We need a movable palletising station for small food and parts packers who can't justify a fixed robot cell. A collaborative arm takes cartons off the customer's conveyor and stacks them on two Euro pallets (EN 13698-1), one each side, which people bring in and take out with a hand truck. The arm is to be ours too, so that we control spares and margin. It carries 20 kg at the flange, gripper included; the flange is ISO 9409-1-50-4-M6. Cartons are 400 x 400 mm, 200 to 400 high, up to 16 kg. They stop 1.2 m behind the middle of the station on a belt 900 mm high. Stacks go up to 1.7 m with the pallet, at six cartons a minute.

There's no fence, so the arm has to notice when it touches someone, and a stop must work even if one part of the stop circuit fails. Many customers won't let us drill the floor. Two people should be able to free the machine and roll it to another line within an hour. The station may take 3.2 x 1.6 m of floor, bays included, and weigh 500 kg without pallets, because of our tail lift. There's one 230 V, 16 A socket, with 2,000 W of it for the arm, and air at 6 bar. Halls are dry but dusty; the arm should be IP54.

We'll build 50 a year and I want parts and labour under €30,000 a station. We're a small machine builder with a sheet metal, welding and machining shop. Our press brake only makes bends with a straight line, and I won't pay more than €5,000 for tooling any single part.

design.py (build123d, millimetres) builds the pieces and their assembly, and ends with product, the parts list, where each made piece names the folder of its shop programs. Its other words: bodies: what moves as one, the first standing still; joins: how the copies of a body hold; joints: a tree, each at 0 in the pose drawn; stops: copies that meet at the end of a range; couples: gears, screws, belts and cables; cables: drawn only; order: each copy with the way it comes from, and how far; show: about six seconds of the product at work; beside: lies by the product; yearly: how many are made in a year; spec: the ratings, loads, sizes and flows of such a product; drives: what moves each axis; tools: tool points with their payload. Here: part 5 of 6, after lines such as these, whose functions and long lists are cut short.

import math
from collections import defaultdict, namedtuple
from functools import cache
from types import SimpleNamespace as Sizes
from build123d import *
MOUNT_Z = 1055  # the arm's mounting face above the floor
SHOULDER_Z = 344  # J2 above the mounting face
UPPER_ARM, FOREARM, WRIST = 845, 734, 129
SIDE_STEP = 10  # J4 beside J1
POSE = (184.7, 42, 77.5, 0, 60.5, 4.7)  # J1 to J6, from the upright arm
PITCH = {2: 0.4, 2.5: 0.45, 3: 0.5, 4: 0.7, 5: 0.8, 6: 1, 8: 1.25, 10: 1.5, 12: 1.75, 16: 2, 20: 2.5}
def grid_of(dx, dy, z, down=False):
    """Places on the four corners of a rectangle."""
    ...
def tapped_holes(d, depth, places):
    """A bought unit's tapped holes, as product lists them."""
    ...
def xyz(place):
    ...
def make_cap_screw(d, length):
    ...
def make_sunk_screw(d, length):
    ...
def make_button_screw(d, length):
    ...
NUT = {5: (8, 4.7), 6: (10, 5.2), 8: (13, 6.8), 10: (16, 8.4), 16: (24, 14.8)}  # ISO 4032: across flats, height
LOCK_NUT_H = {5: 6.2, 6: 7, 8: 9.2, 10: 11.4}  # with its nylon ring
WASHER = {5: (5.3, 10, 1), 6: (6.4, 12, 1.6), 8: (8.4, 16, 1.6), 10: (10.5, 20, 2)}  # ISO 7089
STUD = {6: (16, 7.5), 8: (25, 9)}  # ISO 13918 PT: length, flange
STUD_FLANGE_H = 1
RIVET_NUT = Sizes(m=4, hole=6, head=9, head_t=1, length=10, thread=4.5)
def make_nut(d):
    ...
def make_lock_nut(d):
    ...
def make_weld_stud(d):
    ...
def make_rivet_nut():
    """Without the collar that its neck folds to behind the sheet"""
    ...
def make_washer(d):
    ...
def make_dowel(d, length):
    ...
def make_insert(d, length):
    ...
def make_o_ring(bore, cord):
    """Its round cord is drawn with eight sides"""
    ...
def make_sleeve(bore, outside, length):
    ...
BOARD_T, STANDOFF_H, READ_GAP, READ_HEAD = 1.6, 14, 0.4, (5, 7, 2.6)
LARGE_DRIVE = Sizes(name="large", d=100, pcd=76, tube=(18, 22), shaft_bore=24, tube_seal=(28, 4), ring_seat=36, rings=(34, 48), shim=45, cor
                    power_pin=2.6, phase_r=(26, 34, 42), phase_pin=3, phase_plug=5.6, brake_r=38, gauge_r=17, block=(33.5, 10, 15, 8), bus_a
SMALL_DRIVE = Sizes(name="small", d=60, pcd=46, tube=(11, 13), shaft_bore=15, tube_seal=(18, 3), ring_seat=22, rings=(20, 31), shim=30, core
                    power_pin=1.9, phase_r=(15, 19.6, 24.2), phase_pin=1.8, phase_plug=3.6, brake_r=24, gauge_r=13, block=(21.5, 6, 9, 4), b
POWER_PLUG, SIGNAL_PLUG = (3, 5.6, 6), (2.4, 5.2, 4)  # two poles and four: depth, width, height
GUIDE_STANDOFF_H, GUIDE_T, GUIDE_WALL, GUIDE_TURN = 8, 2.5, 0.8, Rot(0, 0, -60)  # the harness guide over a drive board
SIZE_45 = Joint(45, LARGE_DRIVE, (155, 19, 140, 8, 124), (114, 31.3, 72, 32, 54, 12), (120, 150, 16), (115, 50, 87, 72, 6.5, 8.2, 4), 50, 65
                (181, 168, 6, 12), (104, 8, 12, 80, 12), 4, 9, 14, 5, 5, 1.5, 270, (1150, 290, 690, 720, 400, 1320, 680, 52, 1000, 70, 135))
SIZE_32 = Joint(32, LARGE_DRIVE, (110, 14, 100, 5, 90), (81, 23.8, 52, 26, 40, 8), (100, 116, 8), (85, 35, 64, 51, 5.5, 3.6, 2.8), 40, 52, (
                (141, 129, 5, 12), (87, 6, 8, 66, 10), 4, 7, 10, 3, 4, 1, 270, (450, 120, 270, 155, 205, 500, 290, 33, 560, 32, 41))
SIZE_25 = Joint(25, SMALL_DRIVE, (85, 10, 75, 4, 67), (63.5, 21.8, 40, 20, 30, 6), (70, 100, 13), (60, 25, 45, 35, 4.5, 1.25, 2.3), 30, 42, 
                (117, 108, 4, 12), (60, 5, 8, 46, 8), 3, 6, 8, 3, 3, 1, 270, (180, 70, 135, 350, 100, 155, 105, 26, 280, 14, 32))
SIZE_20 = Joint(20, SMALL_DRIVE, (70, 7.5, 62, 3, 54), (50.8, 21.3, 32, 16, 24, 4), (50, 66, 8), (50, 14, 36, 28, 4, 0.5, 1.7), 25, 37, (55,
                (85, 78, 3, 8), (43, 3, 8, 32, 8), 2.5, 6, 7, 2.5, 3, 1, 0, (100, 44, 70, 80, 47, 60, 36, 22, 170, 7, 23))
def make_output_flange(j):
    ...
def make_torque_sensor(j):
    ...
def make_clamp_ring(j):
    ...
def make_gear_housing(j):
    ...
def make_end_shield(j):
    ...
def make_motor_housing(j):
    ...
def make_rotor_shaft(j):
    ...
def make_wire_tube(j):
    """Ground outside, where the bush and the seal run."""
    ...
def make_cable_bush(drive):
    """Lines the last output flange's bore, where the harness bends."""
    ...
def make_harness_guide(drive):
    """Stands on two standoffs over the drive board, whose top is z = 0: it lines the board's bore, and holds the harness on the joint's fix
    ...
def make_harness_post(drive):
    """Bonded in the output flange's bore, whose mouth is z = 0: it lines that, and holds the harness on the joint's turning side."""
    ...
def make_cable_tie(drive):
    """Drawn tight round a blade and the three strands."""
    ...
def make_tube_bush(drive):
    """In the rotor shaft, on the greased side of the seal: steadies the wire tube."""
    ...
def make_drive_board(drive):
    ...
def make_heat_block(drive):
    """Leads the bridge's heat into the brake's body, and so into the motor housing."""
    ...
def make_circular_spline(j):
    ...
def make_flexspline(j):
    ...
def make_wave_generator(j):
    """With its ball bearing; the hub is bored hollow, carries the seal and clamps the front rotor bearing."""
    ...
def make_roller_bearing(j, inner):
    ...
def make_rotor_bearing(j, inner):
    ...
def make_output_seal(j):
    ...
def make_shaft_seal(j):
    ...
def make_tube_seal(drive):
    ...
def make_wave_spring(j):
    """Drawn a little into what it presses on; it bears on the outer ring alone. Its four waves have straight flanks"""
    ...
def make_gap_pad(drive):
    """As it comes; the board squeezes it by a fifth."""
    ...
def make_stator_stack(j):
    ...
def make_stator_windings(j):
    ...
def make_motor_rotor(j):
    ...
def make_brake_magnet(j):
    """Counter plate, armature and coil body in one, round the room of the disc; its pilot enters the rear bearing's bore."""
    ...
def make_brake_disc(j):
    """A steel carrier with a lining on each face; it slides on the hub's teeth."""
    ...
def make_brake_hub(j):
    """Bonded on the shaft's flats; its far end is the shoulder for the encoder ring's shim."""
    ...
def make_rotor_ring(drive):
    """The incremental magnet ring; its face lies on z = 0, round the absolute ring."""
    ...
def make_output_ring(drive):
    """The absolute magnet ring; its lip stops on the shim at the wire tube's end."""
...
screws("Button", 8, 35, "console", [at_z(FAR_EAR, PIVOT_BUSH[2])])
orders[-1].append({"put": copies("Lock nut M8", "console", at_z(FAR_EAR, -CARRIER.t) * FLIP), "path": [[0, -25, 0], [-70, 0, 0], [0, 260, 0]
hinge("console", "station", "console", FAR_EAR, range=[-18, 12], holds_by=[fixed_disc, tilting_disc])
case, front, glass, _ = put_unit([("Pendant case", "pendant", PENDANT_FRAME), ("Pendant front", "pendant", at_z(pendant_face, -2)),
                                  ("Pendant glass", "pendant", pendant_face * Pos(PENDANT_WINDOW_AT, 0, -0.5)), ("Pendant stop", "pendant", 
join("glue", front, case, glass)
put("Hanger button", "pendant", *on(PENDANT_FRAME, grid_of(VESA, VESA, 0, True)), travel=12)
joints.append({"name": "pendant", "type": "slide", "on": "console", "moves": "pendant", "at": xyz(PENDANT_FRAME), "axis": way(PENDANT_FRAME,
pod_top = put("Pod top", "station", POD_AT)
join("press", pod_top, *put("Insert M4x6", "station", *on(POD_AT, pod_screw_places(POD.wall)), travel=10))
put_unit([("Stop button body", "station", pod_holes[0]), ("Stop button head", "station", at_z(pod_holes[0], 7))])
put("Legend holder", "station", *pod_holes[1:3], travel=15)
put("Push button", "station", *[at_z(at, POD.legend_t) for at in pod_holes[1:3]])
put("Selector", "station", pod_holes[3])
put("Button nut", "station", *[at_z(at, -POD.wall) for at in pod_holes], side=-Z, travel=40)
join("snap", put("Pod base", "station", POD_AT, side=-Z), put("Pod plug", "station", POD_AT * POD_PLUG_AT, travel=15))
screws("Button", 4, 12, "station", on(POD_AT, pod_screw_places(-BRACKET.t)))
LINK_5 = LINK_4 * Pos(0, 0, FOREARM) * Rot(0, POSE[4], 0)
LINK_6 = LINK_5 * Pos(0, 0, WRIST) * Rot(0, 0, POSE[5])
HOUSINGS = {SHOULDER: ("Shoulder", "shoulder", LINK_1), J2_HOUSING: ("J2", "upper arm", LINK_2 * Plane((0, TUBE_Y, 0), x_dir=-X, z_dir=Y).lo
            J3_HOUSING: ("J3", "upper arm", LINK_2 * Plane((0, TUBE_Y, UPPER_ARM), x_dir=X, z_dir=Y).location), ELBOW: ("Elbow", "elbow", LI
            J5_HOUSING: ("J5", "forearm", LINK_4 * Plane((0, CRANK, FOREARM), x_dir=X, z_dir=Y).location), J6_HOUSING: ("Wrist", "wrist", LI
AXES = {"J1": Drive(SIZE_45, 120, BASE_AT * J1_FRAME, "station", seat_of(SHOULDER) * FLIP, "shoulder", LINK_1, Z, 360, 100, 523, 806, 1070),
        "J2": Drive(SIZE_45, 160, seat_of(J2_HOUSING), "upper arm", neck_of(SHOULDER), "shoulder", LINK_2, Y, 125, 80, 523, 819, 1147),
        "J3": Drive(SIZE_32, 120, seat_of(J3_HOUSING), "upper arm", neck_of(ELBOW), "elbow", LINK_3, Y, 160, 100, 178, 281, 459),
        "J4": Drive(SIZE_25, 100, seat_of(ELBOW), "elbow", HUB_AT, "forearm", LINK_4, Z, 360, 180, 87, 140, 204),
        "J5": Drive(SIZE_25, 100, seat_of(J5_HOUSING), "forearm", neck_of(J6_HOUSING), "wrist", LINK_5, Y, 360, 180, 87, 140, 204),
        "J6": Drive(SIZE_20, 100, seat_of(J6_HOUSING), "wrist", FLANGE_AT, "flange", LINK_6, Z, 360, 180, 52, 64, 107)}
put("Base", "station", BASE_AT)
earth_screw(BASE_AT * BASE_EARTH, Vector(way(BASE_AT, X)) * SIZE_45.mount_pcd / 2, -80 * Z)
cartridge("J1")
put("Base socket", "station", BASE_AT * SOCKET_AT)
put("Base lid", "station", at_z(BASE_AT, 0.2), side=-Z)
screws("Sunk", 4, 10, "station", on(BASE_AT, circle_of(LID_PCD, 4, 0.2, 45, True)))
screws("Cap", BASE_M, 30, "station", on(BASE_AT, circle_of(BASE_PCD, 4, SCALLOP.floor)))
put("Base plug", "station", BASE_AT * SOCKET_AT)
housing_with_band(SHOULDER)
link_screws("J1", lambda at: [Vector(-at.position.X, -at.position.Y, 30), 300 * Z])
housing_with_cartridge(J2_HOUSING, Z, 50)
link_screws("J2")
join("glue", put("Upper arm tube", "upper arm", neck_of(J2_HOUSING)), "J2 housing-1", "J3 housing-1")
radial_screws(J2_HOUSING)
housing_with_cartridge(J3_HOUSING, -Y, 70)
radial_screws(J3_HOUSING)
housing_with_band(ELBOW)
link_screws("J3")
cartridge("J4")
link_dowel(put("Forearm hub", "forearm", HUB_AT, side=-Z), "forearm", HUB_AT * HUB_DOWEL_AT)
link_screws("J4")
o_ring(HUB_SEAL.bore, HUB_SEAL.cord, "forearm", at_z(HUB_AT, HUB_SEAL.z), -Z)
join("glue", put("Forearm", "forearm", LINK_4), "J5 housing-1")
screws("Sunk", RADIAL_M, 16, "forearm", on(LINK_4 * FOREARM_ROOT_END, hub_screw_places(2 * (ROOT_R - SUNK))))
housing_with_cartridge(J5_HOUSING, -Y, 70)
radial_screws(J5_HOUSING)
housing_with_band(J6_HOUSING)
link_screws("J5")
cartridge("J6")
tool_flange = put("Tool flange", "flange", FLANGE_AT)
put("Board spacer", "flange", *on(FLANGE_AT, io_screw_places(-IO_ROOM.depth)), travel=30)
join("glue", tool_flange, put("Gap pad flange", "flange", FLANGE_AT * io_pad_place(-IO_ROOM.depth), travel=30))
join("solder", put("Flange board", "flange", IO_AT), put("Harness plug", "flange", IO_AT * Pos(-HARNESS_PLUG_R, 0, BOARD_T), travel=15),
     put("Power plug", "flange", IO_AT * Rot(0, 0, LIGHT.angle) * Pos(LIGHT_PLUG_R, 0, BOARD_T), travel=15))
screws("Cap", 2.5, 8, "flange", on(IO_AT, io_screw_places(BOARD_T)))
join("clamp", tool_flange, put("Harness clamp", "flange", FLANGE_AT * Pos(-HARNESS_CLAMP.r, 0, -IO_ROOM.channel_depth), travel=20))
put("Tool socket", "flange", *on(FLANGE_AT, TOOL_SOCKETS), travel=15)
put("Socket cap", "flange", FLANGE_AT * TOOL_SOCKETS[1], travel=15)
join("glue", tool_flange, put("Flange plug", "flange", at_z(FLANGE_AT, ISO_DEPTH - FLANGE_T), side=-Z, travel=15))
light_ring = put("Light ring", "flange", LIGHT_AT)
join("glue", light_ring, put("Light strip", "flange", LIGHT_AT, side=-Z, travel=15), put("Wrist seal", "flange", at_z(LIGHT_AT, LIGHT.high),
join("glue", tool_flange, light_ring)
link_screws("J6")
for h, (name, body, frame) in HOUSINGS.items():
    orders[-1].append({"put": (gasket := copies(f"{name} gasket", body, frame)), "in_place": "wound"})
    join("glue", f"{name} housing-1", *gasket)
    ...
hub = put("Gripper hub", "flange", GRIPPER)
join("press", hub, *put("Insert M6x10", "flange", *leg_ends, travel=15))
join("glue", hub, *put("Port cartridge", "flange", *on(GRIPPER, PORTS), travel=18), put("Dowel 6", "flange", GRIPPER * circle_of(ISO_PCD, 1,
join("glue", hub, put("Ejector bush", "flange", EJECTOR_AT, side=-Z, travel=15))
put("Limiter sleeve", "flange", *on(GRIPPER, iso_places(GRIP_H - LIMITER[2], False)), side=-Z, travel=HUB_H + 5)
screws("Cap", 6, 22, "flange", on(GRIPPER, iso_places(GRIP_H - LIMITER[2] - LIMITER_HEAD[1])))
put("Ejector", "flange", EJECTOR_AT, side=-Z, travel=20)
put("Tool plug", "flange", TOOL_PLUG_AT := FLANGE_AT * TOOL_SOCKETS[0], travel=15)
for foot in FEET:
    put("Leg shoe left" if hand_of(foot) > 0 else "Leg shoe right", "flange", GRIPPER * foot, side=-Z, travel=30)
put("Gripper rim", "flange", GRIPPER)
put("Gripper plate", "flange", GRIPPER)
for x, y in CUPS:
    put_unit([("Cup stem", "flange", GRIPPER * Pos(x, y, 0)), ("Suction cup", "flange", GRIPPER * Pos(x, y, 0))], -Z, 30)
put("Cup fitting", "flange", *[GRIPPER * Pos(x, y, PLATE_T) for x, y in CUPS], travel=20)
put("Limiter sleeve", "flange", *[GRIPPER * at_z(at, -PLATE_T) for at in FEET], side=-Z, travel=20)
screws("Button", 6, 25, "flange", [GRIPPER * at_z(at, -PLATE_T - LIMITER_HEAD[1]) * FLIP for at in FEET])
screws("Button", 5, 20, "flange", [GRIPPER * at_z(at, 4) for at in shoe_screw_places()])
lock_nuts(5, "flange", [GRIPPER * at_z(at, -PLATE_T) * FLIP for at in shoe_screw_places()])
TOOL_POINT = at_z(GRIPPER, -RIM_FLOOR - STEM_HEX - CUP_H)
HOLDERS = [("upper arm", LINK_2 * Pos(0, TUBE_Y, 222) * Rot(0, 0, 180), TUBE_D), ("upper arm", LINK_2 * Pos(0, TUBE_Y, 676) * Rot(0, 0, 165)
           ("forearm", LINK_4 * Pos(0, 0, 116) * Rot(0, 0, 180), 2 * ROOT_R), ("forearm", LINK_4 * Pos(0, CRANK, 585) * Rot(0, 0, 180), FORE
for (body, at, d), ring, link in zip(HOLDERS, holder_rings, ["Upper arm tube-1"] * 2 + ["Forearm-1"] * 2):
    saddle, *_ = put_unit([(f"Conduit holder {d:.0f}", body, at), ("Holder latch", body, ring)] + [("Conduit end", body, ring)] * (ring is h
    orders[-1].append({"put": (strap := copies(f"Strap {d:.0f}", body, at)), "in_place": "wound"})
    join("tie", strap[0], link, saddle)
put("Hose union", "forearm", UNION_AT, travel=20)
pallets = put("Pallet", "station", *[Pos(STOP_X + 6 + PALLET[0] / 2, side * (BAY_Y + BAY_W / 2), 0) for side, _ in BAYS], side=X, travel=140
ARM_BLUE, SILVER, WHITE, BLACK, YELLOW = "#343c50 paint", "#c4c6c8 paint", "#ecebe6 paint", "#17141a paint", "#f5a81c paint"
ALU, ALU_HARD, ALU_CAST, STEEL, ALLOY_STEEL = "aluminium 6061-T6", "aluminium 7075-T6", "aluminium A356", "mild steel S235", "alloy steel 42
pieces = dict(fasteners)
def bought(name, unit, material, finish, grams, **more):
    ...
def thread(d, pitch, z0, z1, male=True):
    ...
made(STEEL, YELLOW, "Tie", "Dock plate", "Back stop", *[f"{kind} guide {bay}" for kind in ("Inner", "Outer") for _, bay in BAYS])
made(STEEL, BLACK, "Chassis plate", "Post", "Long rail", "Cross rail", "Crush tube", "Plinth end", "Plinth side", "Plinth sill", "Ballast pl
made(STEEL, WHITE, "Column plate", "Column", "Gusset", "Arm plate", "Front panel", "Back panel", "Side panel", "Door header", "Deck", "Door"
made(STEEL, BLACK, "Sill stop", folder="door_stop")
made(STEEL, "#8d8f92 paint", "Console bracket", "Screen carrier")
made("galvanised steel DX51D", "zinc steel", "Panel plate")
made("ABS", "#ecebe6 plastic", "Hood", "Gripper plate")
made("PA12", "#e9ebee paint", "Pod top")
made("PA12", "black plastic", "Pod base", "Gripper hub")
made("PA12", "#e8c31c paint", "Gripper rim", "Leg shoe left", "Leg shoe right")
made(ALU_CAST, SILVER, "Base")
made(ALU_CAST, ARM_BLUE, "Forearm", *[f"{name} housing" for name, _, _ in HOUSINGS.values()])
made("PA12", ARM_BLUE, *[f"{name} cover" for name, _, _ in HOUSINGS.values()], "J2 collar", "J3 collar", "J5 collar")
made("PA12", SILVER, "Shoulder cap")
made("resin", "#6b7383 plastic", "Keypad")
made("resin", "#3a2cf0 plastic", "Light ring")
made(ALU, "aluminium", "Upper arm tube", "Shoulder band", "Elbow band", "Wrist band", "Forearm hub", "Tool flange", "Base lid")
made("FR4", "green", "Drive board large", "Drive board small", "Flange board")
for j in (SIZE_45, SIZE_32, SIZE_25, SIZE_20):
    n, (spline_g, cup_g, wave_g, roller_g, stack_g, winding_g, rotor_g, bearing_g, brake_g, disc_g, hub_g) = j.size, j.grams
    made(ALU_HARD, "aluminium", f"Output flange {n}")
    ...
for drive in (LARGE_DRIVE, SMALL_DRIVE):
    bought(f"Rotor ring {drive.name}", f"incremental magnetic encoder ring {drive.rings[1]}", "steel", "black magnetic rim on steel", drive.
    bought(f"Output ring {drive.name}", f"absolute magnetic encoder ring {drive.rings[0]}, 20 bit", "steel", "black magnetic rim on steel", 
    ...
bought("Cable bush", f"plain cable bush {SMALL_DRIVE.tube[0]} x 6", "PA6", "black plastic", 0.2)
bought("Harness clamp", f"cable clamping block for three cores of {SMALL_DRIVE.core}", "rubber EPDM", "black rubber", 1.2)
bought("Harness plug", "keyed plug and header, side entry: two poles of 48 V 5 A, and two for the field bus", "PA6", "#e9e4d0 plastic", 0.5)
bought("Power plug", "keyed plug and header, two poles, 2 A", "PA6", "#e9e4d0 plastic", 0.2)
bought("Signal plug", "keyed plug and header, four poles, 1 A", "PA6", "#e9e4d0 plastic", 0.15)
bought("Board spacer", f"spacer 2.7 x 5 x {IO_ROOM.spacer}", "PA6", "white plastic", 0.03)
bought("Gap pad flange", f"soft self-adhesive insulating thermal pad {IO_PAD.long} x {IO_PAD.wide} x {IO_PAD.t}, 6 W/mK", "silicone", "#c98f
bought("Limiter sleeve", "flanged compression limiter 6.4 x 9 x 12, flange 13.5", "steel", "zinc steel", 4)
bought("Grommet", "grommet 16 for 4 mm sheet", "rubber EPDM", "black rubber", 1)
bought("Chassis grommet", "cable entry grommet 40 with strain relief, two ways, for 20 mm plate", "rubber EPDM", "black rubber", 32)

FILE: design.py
bought("Deck grommet", "cable entry grommet 200 x 44 with strain relief, three ways, for 3 mm sheet", "rubber EPDM", "black rubber", 60)

for name, _, _ in HOUSINGS.values():
    bought(f"{name} gasket", f"self-adhesive closed-cell tape {GASKET_W} x {GASKET_T}, cut to length", "foam", "black rubber", 0.6)
bought("Wrist seal", f"self-adhesive closed-cell ring with a PTFE face, {WRIST_SEAL_T} thick", "foam", "black rubber", 0.5)
bought("Light strip", "LED strip 4 wide, 24 V 2 W", "polyimide", "white plastic", 2)
bought("Rivet nut", "blind rivet nut M4, flat head, sheet 0.5-3, steel", "steel", "zinc steel", 1.4, threads=thread(4, 0.7, RIVET_NUT.thread - RIVET_NUT.length, -RIVET_NUT.length, False))
for d, (length, _) in STUD.items():
    bought(f"Weld stud M{d}", f"weld stud M{d} x {length}, ISO 13918 PT, steel 4.8, copper plated", STEEL, "copper plated steel", d * d * length / 190, threads=thread(d, PITCH[d], STUD_FLANGE_H, length))
bought("Weld nut", "hexagon weld nut M8", STEEL, "steel", 5, threads=thread(8, 1.25, 0, NUT[8][1], False))
bought("Ring terminal", "earth lug M6, crimped, 2.5 mm2", "copper, tinned", "tin", 1)
bought("Serrated disc", "weld-on locking disc 32, 60 face teeth", STEEL, "steel", 28)  # its teeth aren't drawn
bought("Pivot bush", "spacer sleeve 8.4 x 12 x 16", "steel", "zinc steel", 7)
bought("Hanger button", "hanger button M4, neck 8, head 14", "steel", "zinc steel", 6, threads=thread(4, 0.7, 0, -HANGER.thread))
bought("Door washer", "thrust washer 6.3 x 10 x 3", "acetal (POM)", "white plastic", 0.2)
bought("Spirit level", "circular spirit level 28, self-adhesive", "acrylic", "#c3d63c plastic", 6)
bought("Conduit gland", "conduit gland M32 x 1.5 for conduit 28", "PA6", "black plastic", 18, threads=thread(32, 1.5, 0, -12))
bought("Conduit nut", "lock nut M32 x 1.5", "PA6", "black plastic", 3, threads=thread(32, 1.5, 0, -4, False))
bought("Ejector bush", "threaded bush G1/4, 20 x 8", "brass", "nickel", 12, threads=thread(G_QUARTER, 1.337, 0, EJECTOR_BUSH[2], False))
bought("Read head", "magnetic encoder read head 3.3 V, surface mounted", "epoxy", "black plastic", 0.2)
for name, high in (("Board", STANDOFF_H), ("Guide", GUIDE_STANDOFF_H)):
    bought(f"{name} standoff", f"hexagon standoff M3 x {high}, male and female", "brass", "nickel", high / 5, threads=thread(3, 0.5, 0, -6) + thread(3, 0.5, high, high - standoff_thread(high), False))
bought("Base socket", "robot cable socket M20 with its seal, 48 V 40 A, safe rail, field bus and a leading earth contact", "brass", "nickel", 70, threads=thread(20, 1.5, 0, -26) + thread(22, 1, 14, 6))
bought("Base plug", "robot cable plug with locking ring, 48 V 40 A, safe rail, field bus and a leading earth contact", "zinc", "#4a4a4c paint", 90, threads=thread(22, 1, 6, 14.5, False))
bought("Tool socket", "tool socket M8, 8 pins, 24 V 3 A", "brass", "black paint", 8, threads=thread(8, 1, 0, -6) + thread(8, 1, 6, 1))
bought("Socket cap", "sealing cap for an M8 socket", "PA6", "black plastic", 1, threads=thread(8, 1, 1.5, 6, False))
bought("Tool plug", "plug M8, 8 pins, 24 V", "brass", "black plastic", 8, threads=thread(8, 1, 1.5, 6, False))
bought("Flange plug", "hole plug 10", "PA6", "black plastic", 1)
bought("Key foil", "capacitive key foil 57, six keys, with its controller, 3.3 V", "PET", "dark grey plastic", 2)
bought("Port cartridge", "push-in cartridge 6 mm", "brass", "nickel", 4)
bought("Ejector", "inline vacuum ejector with silencer, non-return valve, vacuum switch and 24 V release valve, G1/4, 6 bar, 8 mm swivel elbow", "PA6", "black plastic", 120, threads=thread(G_QUARTER, 1.337, 0, 8))
CUP_UNIT = "bellows suction cup 64, 2.5 folds, G1/4 stem with a flow valve that shuts if the cup leaks"
bought("Cup stem", CUP_UNIT, "aluminium", "aluminium", 14, threads=thread(G_QUARTER, 1.337, PLATE_T + 8, 0))
bought("Suction cup", CUP_UNIT, "rubber NBR", "black rubber", 32)
bought("Cup fitting", "push-in fitting G1/4 female, 6 mm", "brass", "nickel", 22, threads=thread(G_QUARTER, 1.337, 0, 9, False))
HOLDER_UNIT = "conduit holder 28 with latch, plain or with an end sleeve"
for _, _, d in HOLDERS:
    bought(f"Conduit holder {d:.0f}", HOLDER_UNIT, "PA6", "black plastic", 40)
    bought(f"Strap {d:.0f}", f"hook and loop strap 18 wide with a non-slip lining, for {d:.0f}", "rubber-lined webbing", "black fabric", 12)
bought("Holder latch", HOLDER_UNIT, "PA6", "#d8322a plastic", 4)
bought("Conduit end", HOLDER_UNIT, "PA6", "black plastic", 12)
bought("Hose union", "push-in union 8 mm", "PA6", "black plastic", 6)
bought("Pallet sensor", "photoelectric sensor M18 with an M12 socket, 24 V", "brass", "nickel", 45, threads=thread(18, 1, 0.5, SENSOR_L) + thread(12, 1, SENSOR_L + 9, SENSOR_L))
bought("Sensor plug", "plug M12, 4 pins, 24 V", "brass", "black plastic", 15, threads=thread(12, 1, 1, 9, False))
bought("Sensor nut", "lock nut M18 x 1", "brass", "nickel", 7, threads=thread(18, 1, 0, 4, False))
bought("Levelling foot", "levelling foot M16 x 135, base 60 with a bonded NBR non-slip pad, 20 kN", "steel", "zinc steel", 480, threads=thread(16, 2, 150, DOCK_Z))
CASTOR = "swivel castor 80, polyurethane, plate, 200 kg"
bought("Castor plate", CASTOR, "steel", "zinc steel", 220)
bought("Castor fork", CASTOR, "steel", "zinc steel", 300)
bought("Castor wheel", CASTOR, "polyurethane", "#8a7a4a plastic", 190)
bought("Controller", "robot controller 230 V 2000 W, 48 V 40 A bus with a loop for a contactor and a braking shunt, 48 V 5 A safe rail, safety inputs and outputs, 16 inputs and 16 outputs of 24 V",
       "steel", "#2b2d31 paint", 13000, threads=tapped_holes(6, 12, [CONTROLLER_EARTH]))
bought("Top-hat rail", "top-hat rail 35 x 7.5, EN 60715", "steel", "zinc steel", 170)
bought("Main switch", "load isolator for wall mounting, two poles and an earth terminal, 230 V 25 A", "PA6", "grey plastic", 170, threads=tapped_holes(4, 10, switch_screw_places(-SKIN_T)))
HANDLE_UNIT = "rotary handle 64 with detents for a main switch, to be padlocked"
bought("Switch plate", HANDLE_UNIT, "PA6", "#f0d020 plastic", 22)
bought("Switch handle", HANDLE_UNIT, "PA6", "#d8322a plastic", 26)
bought("Circuit breaker", "circuit breaker 230 V C16 with a 30 mA residual current trip", "PA6", "light grey plastic", 220)
bought("Power supply", "rail power supply 230 V to 24 V, 10 A, with an earth terminal", "aluminium", "aluminium", 900)
bought("Safety relay", "safety relay 24 V, two channels, monitored reset, three safety contacts 48 V 6 A", "PA6", "#f0d020 plastic", 200)
bought("Bus contactor", "DC contactor 48 V 63 A, coil 24 V, with two mirror contacts", "PA6", "light grey plastic", 450)
bought("Signal terminals", "terminal block, 32 poles in two tiers, 24 V 5 A", "PA6", "grey plastic", 170)
bought("Release key", "key switch 22, spring return, 1 NO, 48 V 6 A", "PA6", "black plastic", 50, threads=thread(22, 1, 0, -14))
bought("Infeed socket", "wall socket M12, 8 pins, 24 V", "brass", "nickel", 20, threads=thread(INFEED_M, 1.5, 0, -12) + thread(12, 1, INFEED_FLANGE + 9, INFEED_FLANGE))
bought("Infeed nut", "lock nut M16 x 1.5", "brass", "nickel", 6, threads=thread(INFEED_M, 1.5, 0, -4, False))
bought("Infeed plug", "plug M12, 8 pins, 24 V", "brass", "black plastic", 15, threads=thread(12, 1, 1, 9, False))
bought("Door seal", f"self-adhesive closed-cell tape {DOOR_STOP.seal[0]} x {DOOR_STOP.seal[1]}, cut to length", "foam", "black rubber", 5)
bought("Terminal block", "terminal block, 12 poles: six for earth, the others with 2 A fuses, 230 V 24 A", "PA6", "grey plastic", 130)
bought("Air unit", "lockable shut-off valve, filter regulator and bistable solenoid valve 24 V, G1/4, 10 bar", "zinc", "#7d8894 paint", 900)
bought("Filter fan", "filter fan 125, 24 V 5 W, to clip in", "ABS", "light grey plastic", 380)
bought("Outlet filter", "outlet filter 125, to clip in", "ABS", "light grey plastic", 130)
bought("Wall gland", "cable gland M20 x 1.5", "PA6", "black plastic", 12, threads=thread(20, 1.5, 0, -10))
bought("Gland nut", "lock nut M20 x 1.5", "PA6", "black plastic", 3, threads=thread(20, 1.5, 0, -4, False))
bought("Door pivot", "weld-on concealed pivot, sprung pin 6", "mild steel S235", WHITE, 30)
bought("Latch body", "key-locked quarter-turn cabinet latch with lever and detents", "zinc", "chrome", 140, threads=thread(22, 1, 0, LATCH_L))
bought("Latch lever", "key-locked quarter-turn cabinet latch with lever and detents", "zinc", "chrome", 70, threads=thread(4, 0.7, LATCH_L + 3, LATCH_L - 7, False))
bought("Latch tongue", "cranked tongue 50 for a quarter-turn latch", "steel", "zinc steel", 25)
bought("Clamping lever", "clamping lever M8 x 25, lever 63", "zinc", "black paint", 80, threads=thread(8, 1.25, 0, -25))
for name, unit, colour, glass, shift, grams in (("Screen", "panel computer 13 inch with touch screen, 24 V 30 W, VESA 75", "black plastic", "#3a3340 plastic", 20, 2000),
                                                ("Pendant", "teach pendant 10 inch with stop button, 24 V 10 W, VESA 75", "#d5d5d2 plastic", "#5f8d98 plastic", 0, 700)):
    bought(f"{name} case", unit, "ABS", colour, grams, threads=tapped_holes(4, 10, on(Pos(shift, 0, 0), grid_of(VESA, VESA, 0, True))))
    bought(f"{name} front", unit, "PC", "black plastic", 60)
    bought(f"{name} glass", unit, "glass", glass, 80)
bought("Pendant stop", pieces["Pendant case"]["bought"], "PA6", "#e0281e plastic", 12)
STOP_UNIT = "emergency stop button 22, head 38, twist release, 2 NC, 24 V"
bought("Stop button body", STOP_UNIT, "PA6", "#f0d020 plastic", 35, threads=thread(22, 1, 0, -14))
bought("Stop button head", STOP_UNIT, "PA6", "#e0281e plastic", 14)
bought("Push button", "push button 22, flush, lit, 1 NO, 24 V", "stainless steel", "chrome", 28, threads=thread(22, 1, 0, -14))
bought("Legend holder", "legend holder 30 x 46 for a 22 button", "PA6", "black plastic", 2)
bought("Pod plug", "blind grommet 12 for a 3 mm wall", "TPE", "white rubber", 1)
bought("Selector", "selector switch 22, flat, 24 V", "PA6", "black plastic", 25, threads=thread(22, 1, 0, -14))
bought("Button nut", "lock nut M22 x 1", "brass", "nickel", 6, threads=thread(22, 1, 0, -4, False))
bought("Pallet", "Euro pallet 1200 x 800", "pine", "pine", 22000, prop=True)
pieces |= {"Nut M16": {"bought": "ISO4032 M16"}} | {f"Lock nut M{d}": {"bought": f"ISO7040 M{d}"} for d in LOCK_NUT_H}
pieces |= {f"Washer M{d}": {"bought": f"ISO7089 M{d}"} for d in WASHER}
pieces |= {"Dowel 6": {"bought": "ISO2338 6x10"}, f"Dowel {BASE_DOWEL}": {"bought": f"ISO2338 {BASE_DOWEL}x{BASE_DOWEL_L}"}, "Insert M4x6": {"bought": "INSERT M4x6"}, "Insert M6x10": {"bought": "INSERT M6x10"}}


def all_of(name, shape):
    return [at * shape for at in places[name]]


def reach(x, y, z, yaw):
    """The axes' moves that bring the cups, level, to a point; yaw turns the gripper."""
    radius, height = math.sqrt(x * x + y * y - SIDE_STEP ** 2), z + (LINK_5.position.Z - TOOL_POINT.position.Z) - MOUNT_Z - SHOULDER_Z
    elbow = math.acos((radius ** 2 + height ** 2 - UPPER_ARM ** 2 - FOREARM ** 2) / (2 * UPPER_ARM * FOREARM))
    j1 = math.degrees(math.atan2(y, x) - math.atan2(SIDE_STEP, radius)) % 360
    j2 = math.degrees(math.atan2(radius, height) - math.atan2(FOREARM * math.sin(elbow), UPPER_ARM + FOREARM * math.cos(elbow)))
    angles = j1, j2, math.degrees(elbow), 0, 180 - j2 - math.degrees(elbow), j1 - 180 - yaw
    return {axis: round(angle - drawn, 1) for axis, angle, drawn in zip(AXES, angles, POSE)}


def carton(side, yaw, roll):
    """Lifts a carton from the conveyor, swings it over one pallet, sets it down in the first layer, and returns."""
    lifted, place = reach(*(PICK + 250 * Z), 0), Vector(-250, side * (BAY_Y + BAY_W / 2 + 200), PALLET[2] + CARTON_H)
    over = reach(*(place + 700 * Z), yaw)
    return [{"move": lifted, "seconds": 0.3}, {"move": over, "seconds": 1}, {"move": reach(*place, yaw), "seconds": 0.6}, {"move": over, "seconds": 0.5},
            {"move": lifted | {"J4": roll}, "seconds": 1}, {"move": dict.fromkeys(AXES, 0), "seconds": 0.3}]


CARTON_H, PICK = 387, TOOL_POINT.position
show = carton(-1, -90, 35) + carton(1, 0, -35)

if __name__ == "__main__":
    assembly = Compound(children=[
        *all_of("Tie", make_tie()),  # Tie
        *all_of("Inner guide near", make_guide(-1)),  # Inner guide near
        *all_of("Inner guide far", make_guide(1)),  # Inner guide far
        *all_of("Back stop", make_back_stop()),  # Back stop
        *all_of("Outer guide near", make_guide(1)),  # Outer guide near
        *all_of("Pallet sensor", make_pallet_sensor()),  # Pallet sensor
        *all_of("Sensor nut", make_sensor_nut()),  # Sensor nut
        *all_of("Sensor plug", make_sensor_plug()),  # Sensor plug
        *all_of("Outer guide far", make_guide(-1)),  # Outer guide far
        *all_of("Chassis plate", make_chassis()),  # Chassis plate
        *all_of("Post", make_post()),  # Post
        *all_of("Long rail", make_long_rail()),  # Long rail
        *all_of("Cross rail", make_cross_rail()),  # Cross rail
        *all_of("Crush tube", make_crush_tube()),  # Crush tube
        *all_of("Plinth end", make_end_panel(PLINTH_BAND)),  # Plinth end
        *all_of("Plinth side", make_flat_panel(PLINTH_BAND)),  # Plinth side
        *all_of("Plinth sill", make_flat_panel(SILL_BAND)),  # Plinth sill
        *all_of("Door pivot", make_door_pivot()),  # Door pivot
        *all_of("Sill stop", make_door_stop()),  # Sill stop
        *all_of("Door stop", make_door_stop()),  # Door stop
        *all_of("Door seal", make_door_seal()),  # Door seal

        *all_of("Door washer", make_sleeve(HINGE_D + 0.3, 10, DOOR_GAP)),  # Door washer
        *all_of("Ring terminal", make_ring_terminal()),  # Ring terminal
        *all_of("Chassis grommet", make_grommet(LEAD_HOLE, LEAD_HOLE, CHASSIS_T, CHASSIS_WAYS)),  # Chassis grommet
        *all_of("Castor plate", make_castor_plate()),  # Castor plate
        *all_of("Castor fork", make_castor_fork()),  # Castor fork
        *all_of("Castor wheel", make_castor_wheel()),  # Castor wheel
        *all_of("Levelling foot", make_levelling_foot()),  # Levelling foot
        *all_of("Dock plate", make_dock_plate()),  # Dock plate
        *all_of("Ballast plate", make_ballast()),  # Ballast plate
        *all_of("Controller", make_controller()),  # Controller
        *all_of("Panel plate", make_panel()),  # Panel plate
        *all_of("Rivet nut", make_rivet_nut()),  # Rivet nut
        *all_of("Top-hat rail", make_din_rail()),  # Top-hat rail
        *all_of("Signal terminals", make_rail_device(*RAIL_DEVICES["Signal terminals"][1])),  # Signal terminals
        *all_of("Bus contactor", make_rail_device(*RAIL_DEVICES["Bus contactor"][1])),  # Bus contactor
        *all_of("Terminal block", make_rail_device(*RAIL_DEVICES["Terminal block"][1])),  # Terminal block
        *all_of("Safety relay", make_rail_device(*RAIL_DEVICES["Safety relay"][1])),  # Safety relay
        *all_of("Power supply", make_rail_device(*RAIL_DEVICES["Power supply"][1])),  # Power supply
        *all_of("Circuit breaker", make_rail_device(*RAIL_DEVICES["Circuit breaker"][1])),  # Circuit breaker
        *all_of("Main switch", make_switch_body()),  # Main switch
        *all_of("Switch plate", make_switch_plate()),  # Switch plate
        *all_of("Switch handle", make_switch_handle()),  # Switch handle
        *all_of("Air unit", make_air_unit()),  # Air unit
        *all_of("Column plate", make_column_plate()),  # Column plate
        *all_of("Column", make_column()),  # Column
        *all_of("Gusset", make_gusset()),  # Gusset
        *all_of("Arm plate", make_arm_plate()),  # Arm plate
        *all_of("Door", make_door()),  # Door
        *all_of("Latch body", make_latch_body()),  # Latch body
        *all_of("Latch lever", make_latch_lever()),  # Latch lever
        *all_of("Button nut", make_ring_nut(22)),  # Button nut
        *all_of("Latch tongue", make_latch_tongue()),  # Latch tongue
        *all_of("Back panel", make_back_panel()),  # Back panel
        *all_of("Side panel", make_flat_panel(SHELL_BAND)),  # Side panel
        *all_of("Door header", make_flat_panel(HEADER_BAND)),  # Door header
        *all_of("Front panel", make_end_panel(SHELL_BAND)),  # Front panel
        *all_of("Deck", make_deck()),  # Deck
        *all_of("Wall gland", make_wall_gland()),  # Wall gland
        *all_of("Gland nut", make_ring_nut(20)),  # Gland nut
        *all_of("Release key", make_key_switch()),  # Release key
        *all_of("Infeed socket", make_infeed_socket()),  # Infeed socket
        *all_of("Infeed nut", make_ring_nut(INFEED_M)),  # Infeed nut
        *all_of("Infeed plug", make_sensor_plug()),  # Infeed plug
        *all_of("Conduit gland", make_conduit_gland()),  # Conduit gland
        *all_of("Conduit nut", make_ring_nut(32)),  # Conduit nut
        *all_of("Deck grommet", make_grommet(*DECK_SLOT, DECK_T, DECK_WAYS)),  # Deck grommet
        *all_of("Spirit level", make_spirit_level()),  # Spirit level
        *all_of("Filter fan", make_vent(48)),  # Filter fan
        *all_of("Outlet filter", make_vent(18)),  # Outlet filter
        *all_of("Hood", make_hood()),  # Hood
        *all_of("Console bracket", make_bracket()),  # Console bracket
        *all_of("Serrated disc", make_sleeve(*ROSETTE)),  # Serrated disc
        *all_of("Grommet", make_grommet(GROMMET_HOLE, GROMMET_HOLE, BRACKET.t, ((0, 9),))),  # Grommet
        *all_of("Screen carrier", make_carrier()),  # Screen carrier
        *all_of("Weld nut", make_nut(8)),  # Weld nut
        *all_of("Screen case", make_screen_case()),  # Screen case
        *all_of("Screen front", make_screen_front()),  # Screen front
        *all_of("Screen glass", make_display_glass(SCREEN_WINDOW)),  # Screen glass
        *all_of("Pendant case", make_pendant_case()),  # Pendant case
        *all_of("Pendant front", make_pendant_front()),  # Pendant front
        *all_of("Pendant glass", make_display_glass(PENDANT_WINDOW)),  # Pendant glass
        *all_of("Pendant stop", make_mushroom(30)),  # Pendant stop
        *all_of("Clamping lever", make_clamping_lever()),  # Clamping lever
        *all_of("Pivot bush", make_sleeve(*PIVOT_BUSH)),  # Pivot bush
        *all_of("Hanger button", make_hanger_button()),  # Hanger button
        *all_of("Pod top", make_pod_top()),  # Pod top
        *all_of("Stop button body", make_button_body(40, 7)),  # Stop button body
        *all_of("Stop button head", make_mushroom(40)),  # Stop button head
        *all_of("Push button", make_button_body(27, 3)),  # Push button
        *all_of("Legend holder", make_legend_holder()),  # Legend holder
        *all_of("Selector", make_button_body(29, 6)),  # Selector
        *all_of("Pod base", make_pod_base()),  # Pod base
        *all_of("Pod plug", make_grommet(POD.plug, POD.plug, POD.wall, ())),  # Pod plug
        *all_of("Base", make_base()),  # Base
        *all_of("Output flange 45", make_output_flange(SIZE_45)),  # Output flange 45
        *all_of("Roller bearing 45 inner", make_roller_bearing(SIZE_45, True)),  # Roller bearing 45 inner
        *all_of("Roller bearing 45 outer", make_roller_bearing(SIZE_45, False)),  # Roller bearing 45 outer
        *all_of("Torque sensor 45", make_torque_sensor(SIZE_45)),  # Torque sensor 45
        *all_of("Gauge bridge 45", make_gauge_bridge(SIZE_45)),  # Gauge bridge 45
        *all_of("Gear housing 45", make_gear_housing(SIZE_45)),  # Gear housing 45
        *all_of("Clamp ring 45", make_clamp_ring(SIZE_45)),  # Clamp ring 45
        *all_of("Output seal 45", make_output_seal(SIZE_45)),  # Output seal 45
        *all_of("Flexspline 45 to 120", make_flexspline(SIZE_45)),  # Flexspline 45 to 120
        *all_of("Circular spline 45 to 120", make_circular_spline(SIZE_45)),  # Circular spline 45 to 120
        *all_of("Rotor shaft 45", make_rotor_shaft(SIZE_45)),  # Rotor shaft 45
        *all_of("Motor rotor 45", make_motor_rotor(SIZE_45)),  # Motor rotor 45
        *all_of("Rotor bearing 45 inner", make_rotor_bearing(SIZE_45, True)),  # Rotor bearing 45 inner
        *all_of("Rotor bearing 45 outer", make_rotor_bearing(SIZE_45, False)),  # Rotor bearing 45 outer
        *all_of("End shield 45", make_end_shield(SIZE_45)),  # End shield 45
        *all_of("Shaft seal 45", make_shaft_seal(SIZE_45)),  # Shaft seal 45
        *all_of("Wave generator 45 to 120", make_wave_generator(SIZE_45)),  # Wave generator 45 to 120
        *all_of("Motor housing 45", make_motor_housing(SIZE_45)),  # Motor housing 45
        *all_of("Stator stack 45", make_stator_stack(SIZE_45)),  # Stator stack 45
        *all_of("Stator windings 45", make_stator_windings(SIZE_45)),  # Stator windings 45
        *all_of("Wave spring 45", make_wave_spring(SIZE_45)),  # Wave spring 45
        *all_of("Brake magnet 45", make_brake_magnet(SIZE_45)),  # Brake magnet 45
        *all_of("Brake disc 45", make_brake_disc(SIZE_45)),  # Brake disc 45
        *all_of("Brake hub 45", make_brake_hub(SIZE_45)),  # Brake hub 45
        *all_of("Tube bush large", make_tube_bush(LARGE_DRIVE)),  # Tube bush large
        *all_of("Tube seal large", make_tube_seal(LARGE_DRIVE)),  # Tube seal large
        *all_of("Rotor ring large", make_rotor_ring(LARGE_DRIVE)),  # Rotor ring large
        *all_of("Wire tube 45", make_wire_tube(SIZE_45)),  # Wire tube 45
        *all_of("Output ring large", make_output_ring(LARGE_DRIVE)),  # Output ring large
        *all_of("Rotor shim large", make_shim(LARGE_DRIVE.ring_seat, LARGE_DRIVE.shim)),  # Rotor shim large
        *all_of("Output shim large", make_shim(*LARGE_DRIVE.tube)),  # Output shim large
        *all_of("Harness post large", make_harness_post(LARGE_DRIVE)),  # Harness post large
        *all_of("Heat block large", make_heat_block(LARGE_DRIVE)),  # Heat block large
        *all_of("Gap pad large", make_gap_pad(LARGE_DRIVE)),  # Gap pad large
        *all_of("Board standoff", make_standoff(STANDOFF_H)),  # Board standoff
        *all_of("Guide standoff", make_standoff(GUIDE_STANDOFF_H)),  # Guide standoff
        *all_of("Drive board large", make_drive_board(LARGE_DRIVE)),  # Drive board large
        *all_of("Read head", make_read_head()),  # Read head
        *all_of("Bus plug large", make_bus_plug(LARGE_DRIVE)),  # Bus plug large
        *all_of("Motor plug large", make_motor_plug(LARGE_DRIVE)),  # Motor plug large
        *all_of("Harness guide large", make_harness_guide(LARGE_DRIVE)),  # Harness guide large
        *all_of("Cable tie large", make_cable_tie(LARGE_DRIVE)),  # Cable tie large
        *all_of("Power plug", make_small_plug(*POWER_PLUG)),  # Power plug
        *all_of("Signal plug", make_small_plug(*SIGNAL_PLUG)),  # Signal plug
        *all_of("Base socket", make_base_socket()),  # Base socket
        *all_of("Base lid", make_base_lid()),  # Base lid
        *all_of("Base plug", make_base_plug()),  # Base plug
        *all_of("Shoulder housing", make_housing(SHOULDER)),  # Shoulder housing
        *all_of("Shoulder band", make_band(SHOULDER)),  # Shoulder band
        *all_of("J2 housing", make_housing(J2_HOUSING)),  # J2 housing
        *all_of("Flexspline 45 to 160", make_flexspline(SIZE_45)),  # Flexspline 45 to 160
        *all_of("Circular spline 45 to 160", make_circular_spline(SIZE_45)),  # Circular spline 45 to 160
        *all_of("Wave generator 45 to 160", make_wave_generator(SIZE_45)),  # Wave generator 45 to 160
        *all_of("Upper arm tube", make_upper_tube()),  # Upper arm tube
        *all_of("J3 housing", make_housing(J3_HOUSING)),  # J3 housing
        *all_of("Output flange 32", make_output_flange(SIZE_32)),  # Output flange 32
        *all_of("Roller bearing 32 inner", make_roller_bearing(SIZE_32, True)),  # Roller bearing 32 inner
        *all_of("Roller bearing 32 outer", make_roller_bearing(SIZE_32, False)),  # Roller bearing 32 outer
        *all_of("Torque sensor 32", make_torque_sensor(SIZE_32)),  # Torque sensor 32
        *all_of("Gauge bridge 32", make_gauge_bridge(SIZE_32)),  # Gauge bridge 32
        *all_of("Gear housing 32", make_gear_housing(SIZE_32)),  # Gear housing 32
        *all_of("Clamp ring 32", make_clamp_ring(SIZE_32)),  # Clamp ring 32
        *all_of("Output seal 32", make_output_seal(SIZE_32)),  # Output seal 32
        *all_of("Flexspline 32 to 120", make_flexspline(SIZE_32)),  # Flexspline 32 to 120
        *all_of("Circular spline 32 to 120", make_circular_spline(SIZE_32)),  # Circular spline 32 to 120
        *all_of("Rotor shaft 32", make_rotor_shaft(SIZE_32)),  # Rotor shaft 32
        *all_of("Motor rotor 32", make_motor_rotor(SIZE_32)),  # Motor rotor 32
        *all_of("Rotor bearing 32 inner", make_rotor_bearing(SIZE_32, True)),  # Rotor bearing 32 inner
        *all_of("Rotor bearing 32 outer", make_rotor_bearing(SIZE_32, False)),  # Rotor bearing 32 outer
        *all_of("End shield 32", make_end_shield(SIZE_32)),  # End shield 32
        *all_of("Shaft seal 32", make_shaft_seal(SIZE_32)),  # Shaft seal 32
        *all_of("Wave generator 32 to 120", make_wave_generator(SIZE_32)),  # Wave generator 32 to 120
        *all_of("Motor housing 32", make_motor_housing(SIZE_32)),  # Motor housing 32
        *all_of("Stator stack 32", make_stator_stack(SIZE_32)),  # Stator stack 32
        *all_of("Stator windings 32", make_stator_windings(SIZE_32)),  # Stator windings 32
        *all_of("Wave spring 32", make_wave_spring(SIZE_32)),  # Wave spring 32
        *all_of("Brake magnet 32", make_brake_magnet(SIZE_32)),  # Brake magnet 32
        *all_of("Brake disc 32", make_brake_disc(SIZE_32)),  # Brake disc 32
        *all_of("Brake hub 32", make_brake_hub(SIZE_32)),  # Brake hub 32
        *all_of("Wire tube 32", make_wire_tube(SIZE_32)),  # Wire tube 32
        *all_of("Elbow housing", make_housing(ELBOW)),  # Elbow housing
        *all_of("Elbow band", make_band(ELBOW)),  # Elbow band
        *all_of("Output flange 25", make_output_flange(SIZE_25)),  # Output flange 25
        *all_of("Roller bearing 25 inner", make_roller_bearing(SIZE_25, True)),  # Roller bearing 25 inner
        *all_of("Roller bearing 25 outer", make_roller_bearing(SIZE_25, False)),  # Roller bearing 25 outer
        *all_of("Torque sensor 25", make_torque_sensor(SIZE_25)),  # Torque sensor 25
        *all_of("Gauge bridge 25", make_gauge_bridge(SIZE_25)),  # Gauge bridge 25
        *all_of("Gear housing 25", make_gear_housing(SIZE_25)),  # Gear housing 25
        *all_of("Clamp ring 25", make_clamp_ring(SIZE_25)),  # Clamp ring 25
        *all_of("Output seal 25", make_output_seal(SIZE_25)),  # Output seal 25
        *all_of("Flexspline 25 to 100", make_flexspline(SIZE_25)),  # Flexspline 25 to 100
        *all_of("Circular spline 25 to 100", make_circular_spline(SIZE_25)),  # Circular spline 25 to 100
        *all_of("Rotor shaft 25", make_rotor_shaft(SIZE_25)),  # Rotor shaft 25
        *all_of("Motor rotor 25", make_motor_rotor(SIZE_25)),  # Motor rotor 25
        *all_of("Rotor bearing 25 inner", make_rotor_bearing(SIZE_25, True)),  # Rotor bearing 25 inner
        *all_of("Rotor bearing 25 outer", make_rotor_bearing(SIZE_25, False)),  # Rotor bearing 25 outer
        *all_of("End shield 25", make_end_shield(SIZE_25)),  # End shield 25
        *all_of("Shaft seal 25", make_shaft_seal(SIZE_25)),  # Shaft seal 25
        *all_of("Wave generator 25 to 100", make_wave_generator(SIZE_25)),  # Wave generator 25 to 100
        *all_of("Motor housing 25", make_motor_housing(SIZE_25)),  # Motor housing 25
        *all_of("Stator stack 25", make_stator_stack(SIZE_25)),  # Stator stack 25
        *all_of("Stator windings 25", make_stator_windings(SIZE_25)),  # Stator windings 25
        *all_of("Wave spring 25", make_wave_spring(SIZE_25)),  # Wave spring 25
        *all_of("Brake magnet 25", make_brake_magnet(SIZE_25)),  # Brake magnet 25
        *all_of("Brake disc 25", make_brake_disc(SIZE_25)),  # Brake disc 25
        *all_of("Brake hub 25", make_brake_hub(SIZE_25)),  # Brake hub 25
        *all_of("Tube bush small", make_tube_bush(SMALL_DRIVE)),  # Tube bush small
        *all_of("Tube seal small", make_tube_seal(SMALL_DRIVE)),  # Tube seal small
        *all_of("Rotor ring small", make_rotor_ring(SMALL_DRIVE)),  # Rotor ring small
        *all_of("Wire tube 25", make_wire_tube(SIZE_25)),  # Wire tube 25
        *all_of("Output ring small", make_output_ring(SMALL_DRIVE)),  # Output ring small
        *all_of("Rotor shim small", make_shim(SMALL_DRIVE.ring_seat, SMALL_DRIVE.shim)),  # Rotor shim small
        *all_of("Output shim small", make_shim(*SMALL_DRIVE.tube)),  # Output shim small
        *all_of("Harness post small", make_harness_post(SMALL_DRIVE)),  # Harness post small
        *all_of("Heat block small", make_heat_block(SMALL_DRIVE)),  # Heat block small
        *all_of("Gap pad small", make_gap_pad(SMALL_DRIVE)),  # Gap pad small
        *all_of("Drive board small", make_drive_board(SMALL_DRIVE)),  # Drive board small
        *all_of("Bus plug small", make_bus_plug(SMALL_DRIVE)),  # Bus plug small
        *all_of("Motor plug small", make_motor_plug(SMALL_DRIVE)),  # Motor plug small
        *all_of("Harness guide small", make_harness_guide(SMALL_DRIVE)),  # Harness guide small
        *all_of("Cable tie small", make_cable_tie(SMALL_DRIVE)),  # Cable tie small
        *all_of("Forearm hub", make_forearm_hub()),  # Forearm hub
        *all_of("Forearm", make_forearm()),  # Forearm
        *all_of("J5 housing", make_housing(J5_HOUSING)),  # J5 housing
        *all_of("Wrist housing", make_housing(J6_HOUSING)),  # Wrist housing
        *all_of("Wrist band", make_band(J6_HOUSING)),  # Wrist band
        *all_of("Output flange 20", make_output_flange(SIZE_20)),  # Output flange 20
        *all_of("Roller bearing 20 inner", make_roller_bearing(SIZE_20, True)),  # Roller bearing 20 inner
        *all_of("Roller bearing 20 outer", make_roller_bearing(SIZE_20, False)),  # Roller bearing 20 outer
        *all_of("Torque sensor 20", make_torque_sensor(SIZE_20)),  # Torque sensor 20
        *all_of("Gauge bridge 20", make_gauge_bridge(SIZE_20)),  # Gauge bridge 20
        *all_of("Gear housing 20", make_gear_housing(SIZE_20)),  # Gear housing 20
        *all_of("Clamp ring 20", make_clamp_ring(SIZE_20)),  # Clamp ring 20
        *all_of("Output seal 20", make_output_seal(SIZE_20)),  # Output seal 20
        *all_of("Flexspline 20 to 100", make_flexspline(SIZE_20)),  # Flexspline 20 to 100
        *all_of("Circular spline 20 to 100", make_circular_spline(SIZE_20)),  # Circular spline 20 to 100
        *all_of("Rotor shaft 20", make_rotor_shaft(SIZE_20)),  # Rotor shaft 20
        *all_of("Motor rotor 20", make_motor_rotor(SIZE_20)),  # Motor rotor 20
        *all_of("Rotor bearing 20 inner", make_rotor_bearing(SIZE_20, True)),  # Rotor bearing 20 inner
        *all_of("Rotor bearing 20 outer", make_rotor_bearing(SIZE_20, False)),  # Rotor bearing 20 outer
        *all_of("End shield 20", make_end_shield(SIZE_20)),  # End shield 20
        *all_of("Shaft seal 20", make_shaft_seal(SIZE_20)),  # Shaft seal 20
        *all_of("Wave generator 20 to 100", make_wave_generator(SIZE_20)),  # Wave generator 20 to 100
        *all_of("Motor housing 20", make_motor_housing(SIZE_20)),  # Motor housing 20
        *all_of("Stator stack 20", make_stator_stack(SIZE_20)),  # Stator stack 20
        *all_of("Stator windings 20", make_stator_windings(SIZE_20)),  # Stator windings 20
        *all_of("Wave spring 20", make_wave_spring(SIZE_20)),  # Wave spring 20
        *all_of("Brake magnet 20", make_brake_magnet(SIZE_20)),  # Brake magnet 20
        *all_of("Brake disc 20", make_brake_disc(SIZE_20)),  # Brake disc 20
        *all_of("Brake hub 20", make_brake_hub(SIZE_20)),  # Brake hub 20
        *all_of("Wire tube 20", make_wire_tube(SIZE_20)),  # Wire tube 20
        *all_of("Cable bush", make_cable_bush(SMALL_DRIVE)),  # Cable bush
        *all_of("Tool flange", make_tool_flange()),  # Tool flange
        *all_of("Board spacer", make_sleeve(2.7, 5, IO_ROOM.spacer)),  # Board spacer
        *all_of("Gap pad flange", make_io_pad()),  # Gap pad flange
        *all_of("Flange board", make_io_board()),  # Flange board
        *all_of("Harness plug", make_small_plug(*HARNESS_PLUG)),  # Harness plug
        *all_of("Harness clamp", make_harness_clamp()),  # Harness clamp
        *all_of("Tool socket", make_tool_socket()),  # Tool socket
        *all_of("Socket cap", make_socket_cap()),  # Socket cap
        *all_of("Tool plug", make_tool_plug()),  # Tool plug
        *all_of("Flange plug", make_flange_plug()),  # Flange plug
        *all_of("Light ring", make_light_ring()),  # Light ring
        *all_of("Light strip", make_light_strip()),  # Light strip
        *all_of("Wrist seal", make_wrist_seal()),  # Wrist seal
        *all_of("Shoulder gasket", make_gasket(SHOULDER)),  # Shoulder gasket
        *all_of("Shoulder cover", make_cover(SHOULDER)),  # Shoulder cover
        *all_of("Shoulder cap", make_cap(SHOULDER)),  # Shoulder cap
        *all_of("J2 gasket", make_gasket(J2_HOUSING)),  # J2 gasket
        *all_of("J2 cover", make_cover(J2_HOUSING)),  # J2 cover
        *all_of("J2 collar", make_collar(J2_HOUSING)),  # J2 collar
        *all_of("J3 gasket", make_gasket(J3_HOUSING)),  # J3 gasket
        *all_of("J3 cover", make_cover(J3_HOUSING)),  # J3 cover
        *all_of("J3 collar", make_collar(J3_HOUSING)),  # J3 collar
        *all_of("Elbow gasket", make_gasket(ELBOW)),  # Elbow gasket
        *all_of("Elbow cover", make_cover(ELBOW)),  # Elbow cover
        *all_of("J5 gasket", make_gasket(J5_HOUSING)),  # J5 gasket
        *all_of("J5 cover", make_cover(J5_HOUSING)),  # J5 cover
        *all_of("J5 collar", make_collar(J5_HOUSING)),  # J5 collar
        *all_of("Wrist gasket", make_gasket(J6_HOUSING)),  # Wrist gasket
        *all_of("Wrist cover", make_cover(J6_HOUSING)),  # Wrist cover
        *all_of("Key foil", make_key_foil()),  # Key foil
        *all_of("Keypad", make_keypad()),  # Keypad
        *all_of("Gripper hub", make_gripper_hub()),  # Gripper hub
        *all_of("Port cartridge", make_port_cartridge()),  # Port cartridge
        *all_of("Limiter sleeve", make_limiter()),  # Limiter sleeve
        *all_of("Ejector bush", make_sleeve(*EJECTOR_BUSH)),  # Ejector bush
        *all_of("Ejector", make_ejector()),  # Ejector
        *all_of("Leg shoe left", make_leg_shoe(1)),  # Leg shoe left
        *all_of("Leg shoe right", make_leg_shoe(-1)),  # Leg shoe right
        *all_of("Gripper rim", make_gripper_rim()),  # Gripper rim
        *all_of("Gripper plate", make_gripper_plate()),  # Gripper plate
        *all_of("Cup stem", make_cup_stem()),  # Cup stem
        *all_of("Suction cup", make_suction_cup()),  # Suction cup
        *all_of("Cup fitting", make_cup_fitting()),  # Cup fitting
        *all_of("Conduit holder 122", make_holder(HOLDERS[0][2])),  # Conduit holder 122
        *all_of("Holder latch", make_holder_latch()),  # Holder latch
        *all_of("Strap 122", make_strap(HOLDERS[0][2])),  # Strap 122
        *all_of("Conduit holder 128", make_holder(HOLDERS[2][2])),  # Conduit holder 128
        *all_of("Strap 128", make_strap(HOLDERS[2][2])),  # Strap 128
        *all_of("Conduit holder 86", make_holder(HOLDERS[3][2])),  # Conduit holder 86
        *all_of("Strap 86", make_strap(HOLDERS[3][2])),  # Strap 86
        *all_of("Conduit end", make_conduit_end()),  # Conduit end
        *all_of("Hose union", make_hose_union()),  # Hose union
        *all_of("Pallet", make_pallet()),  # Pallet
        *all_of("Button screw M3x6", make_button_screw(3, 6)),  # Button screw M3x6
        *all_of("Button screw M4x8", make_button_screw(4, 8)),  # Button screw M4x8
        *all_of("Button screw M4x12", make_button_screw(4, 12)),  # Button screw M4x12
        *all_of("Button screw M4x14", make_button_screw(4, 14)),  # Button screw M4x14
        *all_of("Button screw M5x20", make_button_screw(5, 20)),  # Button screw M5x20
        *all_of("Button screw M6x10", make_button_screw(6, 10)),  # Button screw M6x10
        *all_of("Button screw M6x12", make_button_screw(6, 12)),  # Button screw M6x12
        *all_of("Button screw M6x25", make_button_screw(6, 25)),  # Button screw M6x25
        *all_of("Button screw M8x20", make_button_screw(8, 20)),  # Button screw M8x20
        *all_of("Button screw M8x35", make_button_screw(8, 35)),  # Button screw M8x35
        *all_of("Cap screw M2.5x8", make_cap_screw(2.5, 8)),  # Cap screw M2.5x8
        *all_of("Cap screw M2.5x14", make_cap_screw(2.5, 14)),  # Cap screw M2.5x14

        *all_of("Cap screw M3x10", make_cap_screw(3, 10)),  # Cap screw M3x10
        *all_of("Cap screw M3x12", make_cap_screw(3, 12)),  # Cap screw M3x12
        *all_of("Cap screw M3x14", make_cap_screw(3, 14)),  # Cap screw M3x14
        *all_of("Cap screw M3x16", make_cap_screw(3, 16)),  # Cap screw M3x16
        *all_of("Cap screw M3x18", make_cap_screw(3, 18)),  # Cap screw M3x18
        *all_of("Cap screw M3x20", make_cap_screw(3, 20)),  # Cap screw M3x20
        *all_of("Cap screw M3x22", make_cap_screw(3, 22)),  # Cap screw M3x22
        *all_of("Cap screw M3x30", make_cap_screw(3, 30)),  # Cap screw M3x30
        *all_of("Cap screw M3x35", make_cap_screw(3, 35)),  # Cap screw M3x35
        *all_of("Cap screw M4x8", make_cap_screw(4, 8)),  # Cap screw M4x8
        *all_of("Cap screw M4x18", make_cap_screw(4, 18)),  # Cap screw M4x18
        *all_of("Cap screw M4x20", make_cap_screw(4, 20)),  # Cap screw M4x20
        *all_of("Cap screw M4x35", make_cap_screw(4, 35)),  # Cap screw M4x35
        *all_of("Cap screw M4x40", make_cap_screw(4, 40)),  # Cap screw M4x40
        *all_of("Cap screw M5x16", make_cap_screw(5, 16)),  # Cap screw M5x16
        *all_of("Cap screw M5x22", make_cap_screw(5, 22)),  # Cap screw M5x22
        *all_of("Cap screw M5x40", make_cap_screw(5, 40)),  # Cap screw M5x40
        *all_of("Cap screw M6x12", make_cap_screw(6, 12)),  # Cap screw M6x12
        *all_of("Cap screw M6x20", make_cap_screw(6, 20)),  # Cap screw M6x20
        *all_of("Cap screw M6x22", make_cap_screw(6, 22)),  # Cap screw M6x22
        *all_of("Cap screw M6x40", make_cap_screw(6, 40)),  # Cap screw M6x40
        *all_of("Cap screw M8x16", make_cap_screw(8, 16)),  # Cap screw M8x16
        *all_of("Cap screw M8x25", make_cap_screw(8, 25)),  # Cap screw M8x25
        *all_of("Cap screw M8x35", make_cap_screw(8, 35)),  # Cap screw M8x35
        *all_of("Cap screw M8x55", make_cap_screw(8, 55)),  # Cap screw M8x55
        *all_of("Cap screw M10x22", make_cap_screw(10, 22)),  # Cap screw M10x22
        *all_of("Cap screw M10x30", make_cap_screw(10, 30)),  # Cap screw M10x30
        *all_of("Cap screw M10x90", make_cap_screw(10, 90)),  # Cap screw M10x90
        *all_of("Cap screw M12x22", make_cap_screw(12, 22)),  # Cap screw M12x22
        *all_of("Dowel 3", make_dowel(3, 10)),  # Dowel 3
        *all_of("Dowel 4", make_dowel(4, 12)),  # Dowel 4
        *all_of("Dowel 5", make_dowel(5, 14)),  # Dowel 5
        *all_of("Dowel 6", make_dowel(6, 10)),  # Dowel 6
        *all_of("Dowel 8", make_dowel(BASE_DOWEL, BASE_DOWEL_L)),  # Dowel 8
        *all_of("Insert M4x6", make_insert(4, 6)),  # Insert M4x6
        *all_of("Insert M6x10", make_insert(6, 10)),  # Insert M6x10
        *all_of("Lock nut M5", make_lock_nut(5)),  # Lock nut M5
        *all_of("Lock nut M6", make_lock_nut(6)),  # Lock nut M6
        *all_of("Lock nut M8", make_lock_nut(8)),  # Lock nut M8
        *all_of("Lock nut M10", make_lock_nut(10)),  # Lock nut M10
        *all_of("Nut M16", make_nut(16)),  # Nut M16
        *all_of("O-ring 54x1", make_o_ring(54, 1)),  # O-ring 54x1
        *all_of("O-ring 66x1", make_o_ring(66, 1)),  # O-ring 66x1
        *all_of("O-ring 67x1", make_o_ring(67, 1)),  # O-ring 67x1
        *all_of("O-ring 90x1", make_o_ring(90, 1)),  # O-ring 90x1
        *all_of("O-ring 100x1", make_o_ring(100, 1)),  # O-ring 100x1
        *all_of("O-ring 108x2", make_o_ring(108, 2)),  # O-ring 108x2
        *all_of("O-ring 116x1", make_o_ring(116, 1)),  # O-ring 116x1
        *all_of("O-ring 124x1.5", make_o_ring(124, 1.5)),  # O-ring 124x1.5
        *all_of("O-ring 150x1.5", make_o_ring(150, 1.5)),  # O-ring 150x1.5
        *all_of("Sunk screw M3x8", make_sunk_screw(3, 8)),  # Sunk screw M3x8
        *all_of("Sunk screw M3x10", make_sunk_screw(3, 10)),  # Sunk screw M3x10
        *all_of("Sunk screw M3x12", make_sunk_screw(3, 12)),  # Sunk screw M3x12
        *all_of("Sunk screw M3x16", make_sunk_screw(3, 16)),  # Sunk screw M3x16
        *all_of("Sunk screw M4x10", make_sunk_screw(4, 10)),  # Sunk screw M4x10
        *all_of("Sunk screw M6x14", make_sunk_screw(6, 14)),  # Sunk screw M6x14
        *all_of("Sunk screw M6x16", make_sunk_screw(6, 16)),  # Sunk screw M6x16
        *all_of("Sunk screw M12x70", make_sunk_screw(12, 70)),  # Sunk screw M12x70
        *all_of("Washer M5", make_washer(5)),  # Washer M5
        *all_of("Washer M6", make_washer(6)),  # Washer M6
        *all_of("Washer M8", make_washer(8)),  # Washer M8
        *all_of("Washer M10", make_washer(10)),  # Washer M10
        *all_of("Weld stud M6", make_weld_stud(6)),  # Weld stud M6
        *all_of("Weld stud M8", make_weld_stud(8)),  # Weld stud M8
    ])

product = {
    "name": "Mobile cobot palletising station",
    "yearly": 50,
    "pieces": pieces,
    "bodies": dict(bodies),
    "joins": joins,
    # The ranges are the bare arm's; with the conduit strapped on, J1 and J4 to J6 are set to half a turn each way
    "joints": joints,
    "stops": [{"joint": "door", "at": 0, "between": ["Door-1", "Door seal-2"]}],
    "couples": couples,
    "drives": drives,
    "tools": [{"on": "Tool flange-1", "at": xyz(LINK_6), "payload_kg": 20}],
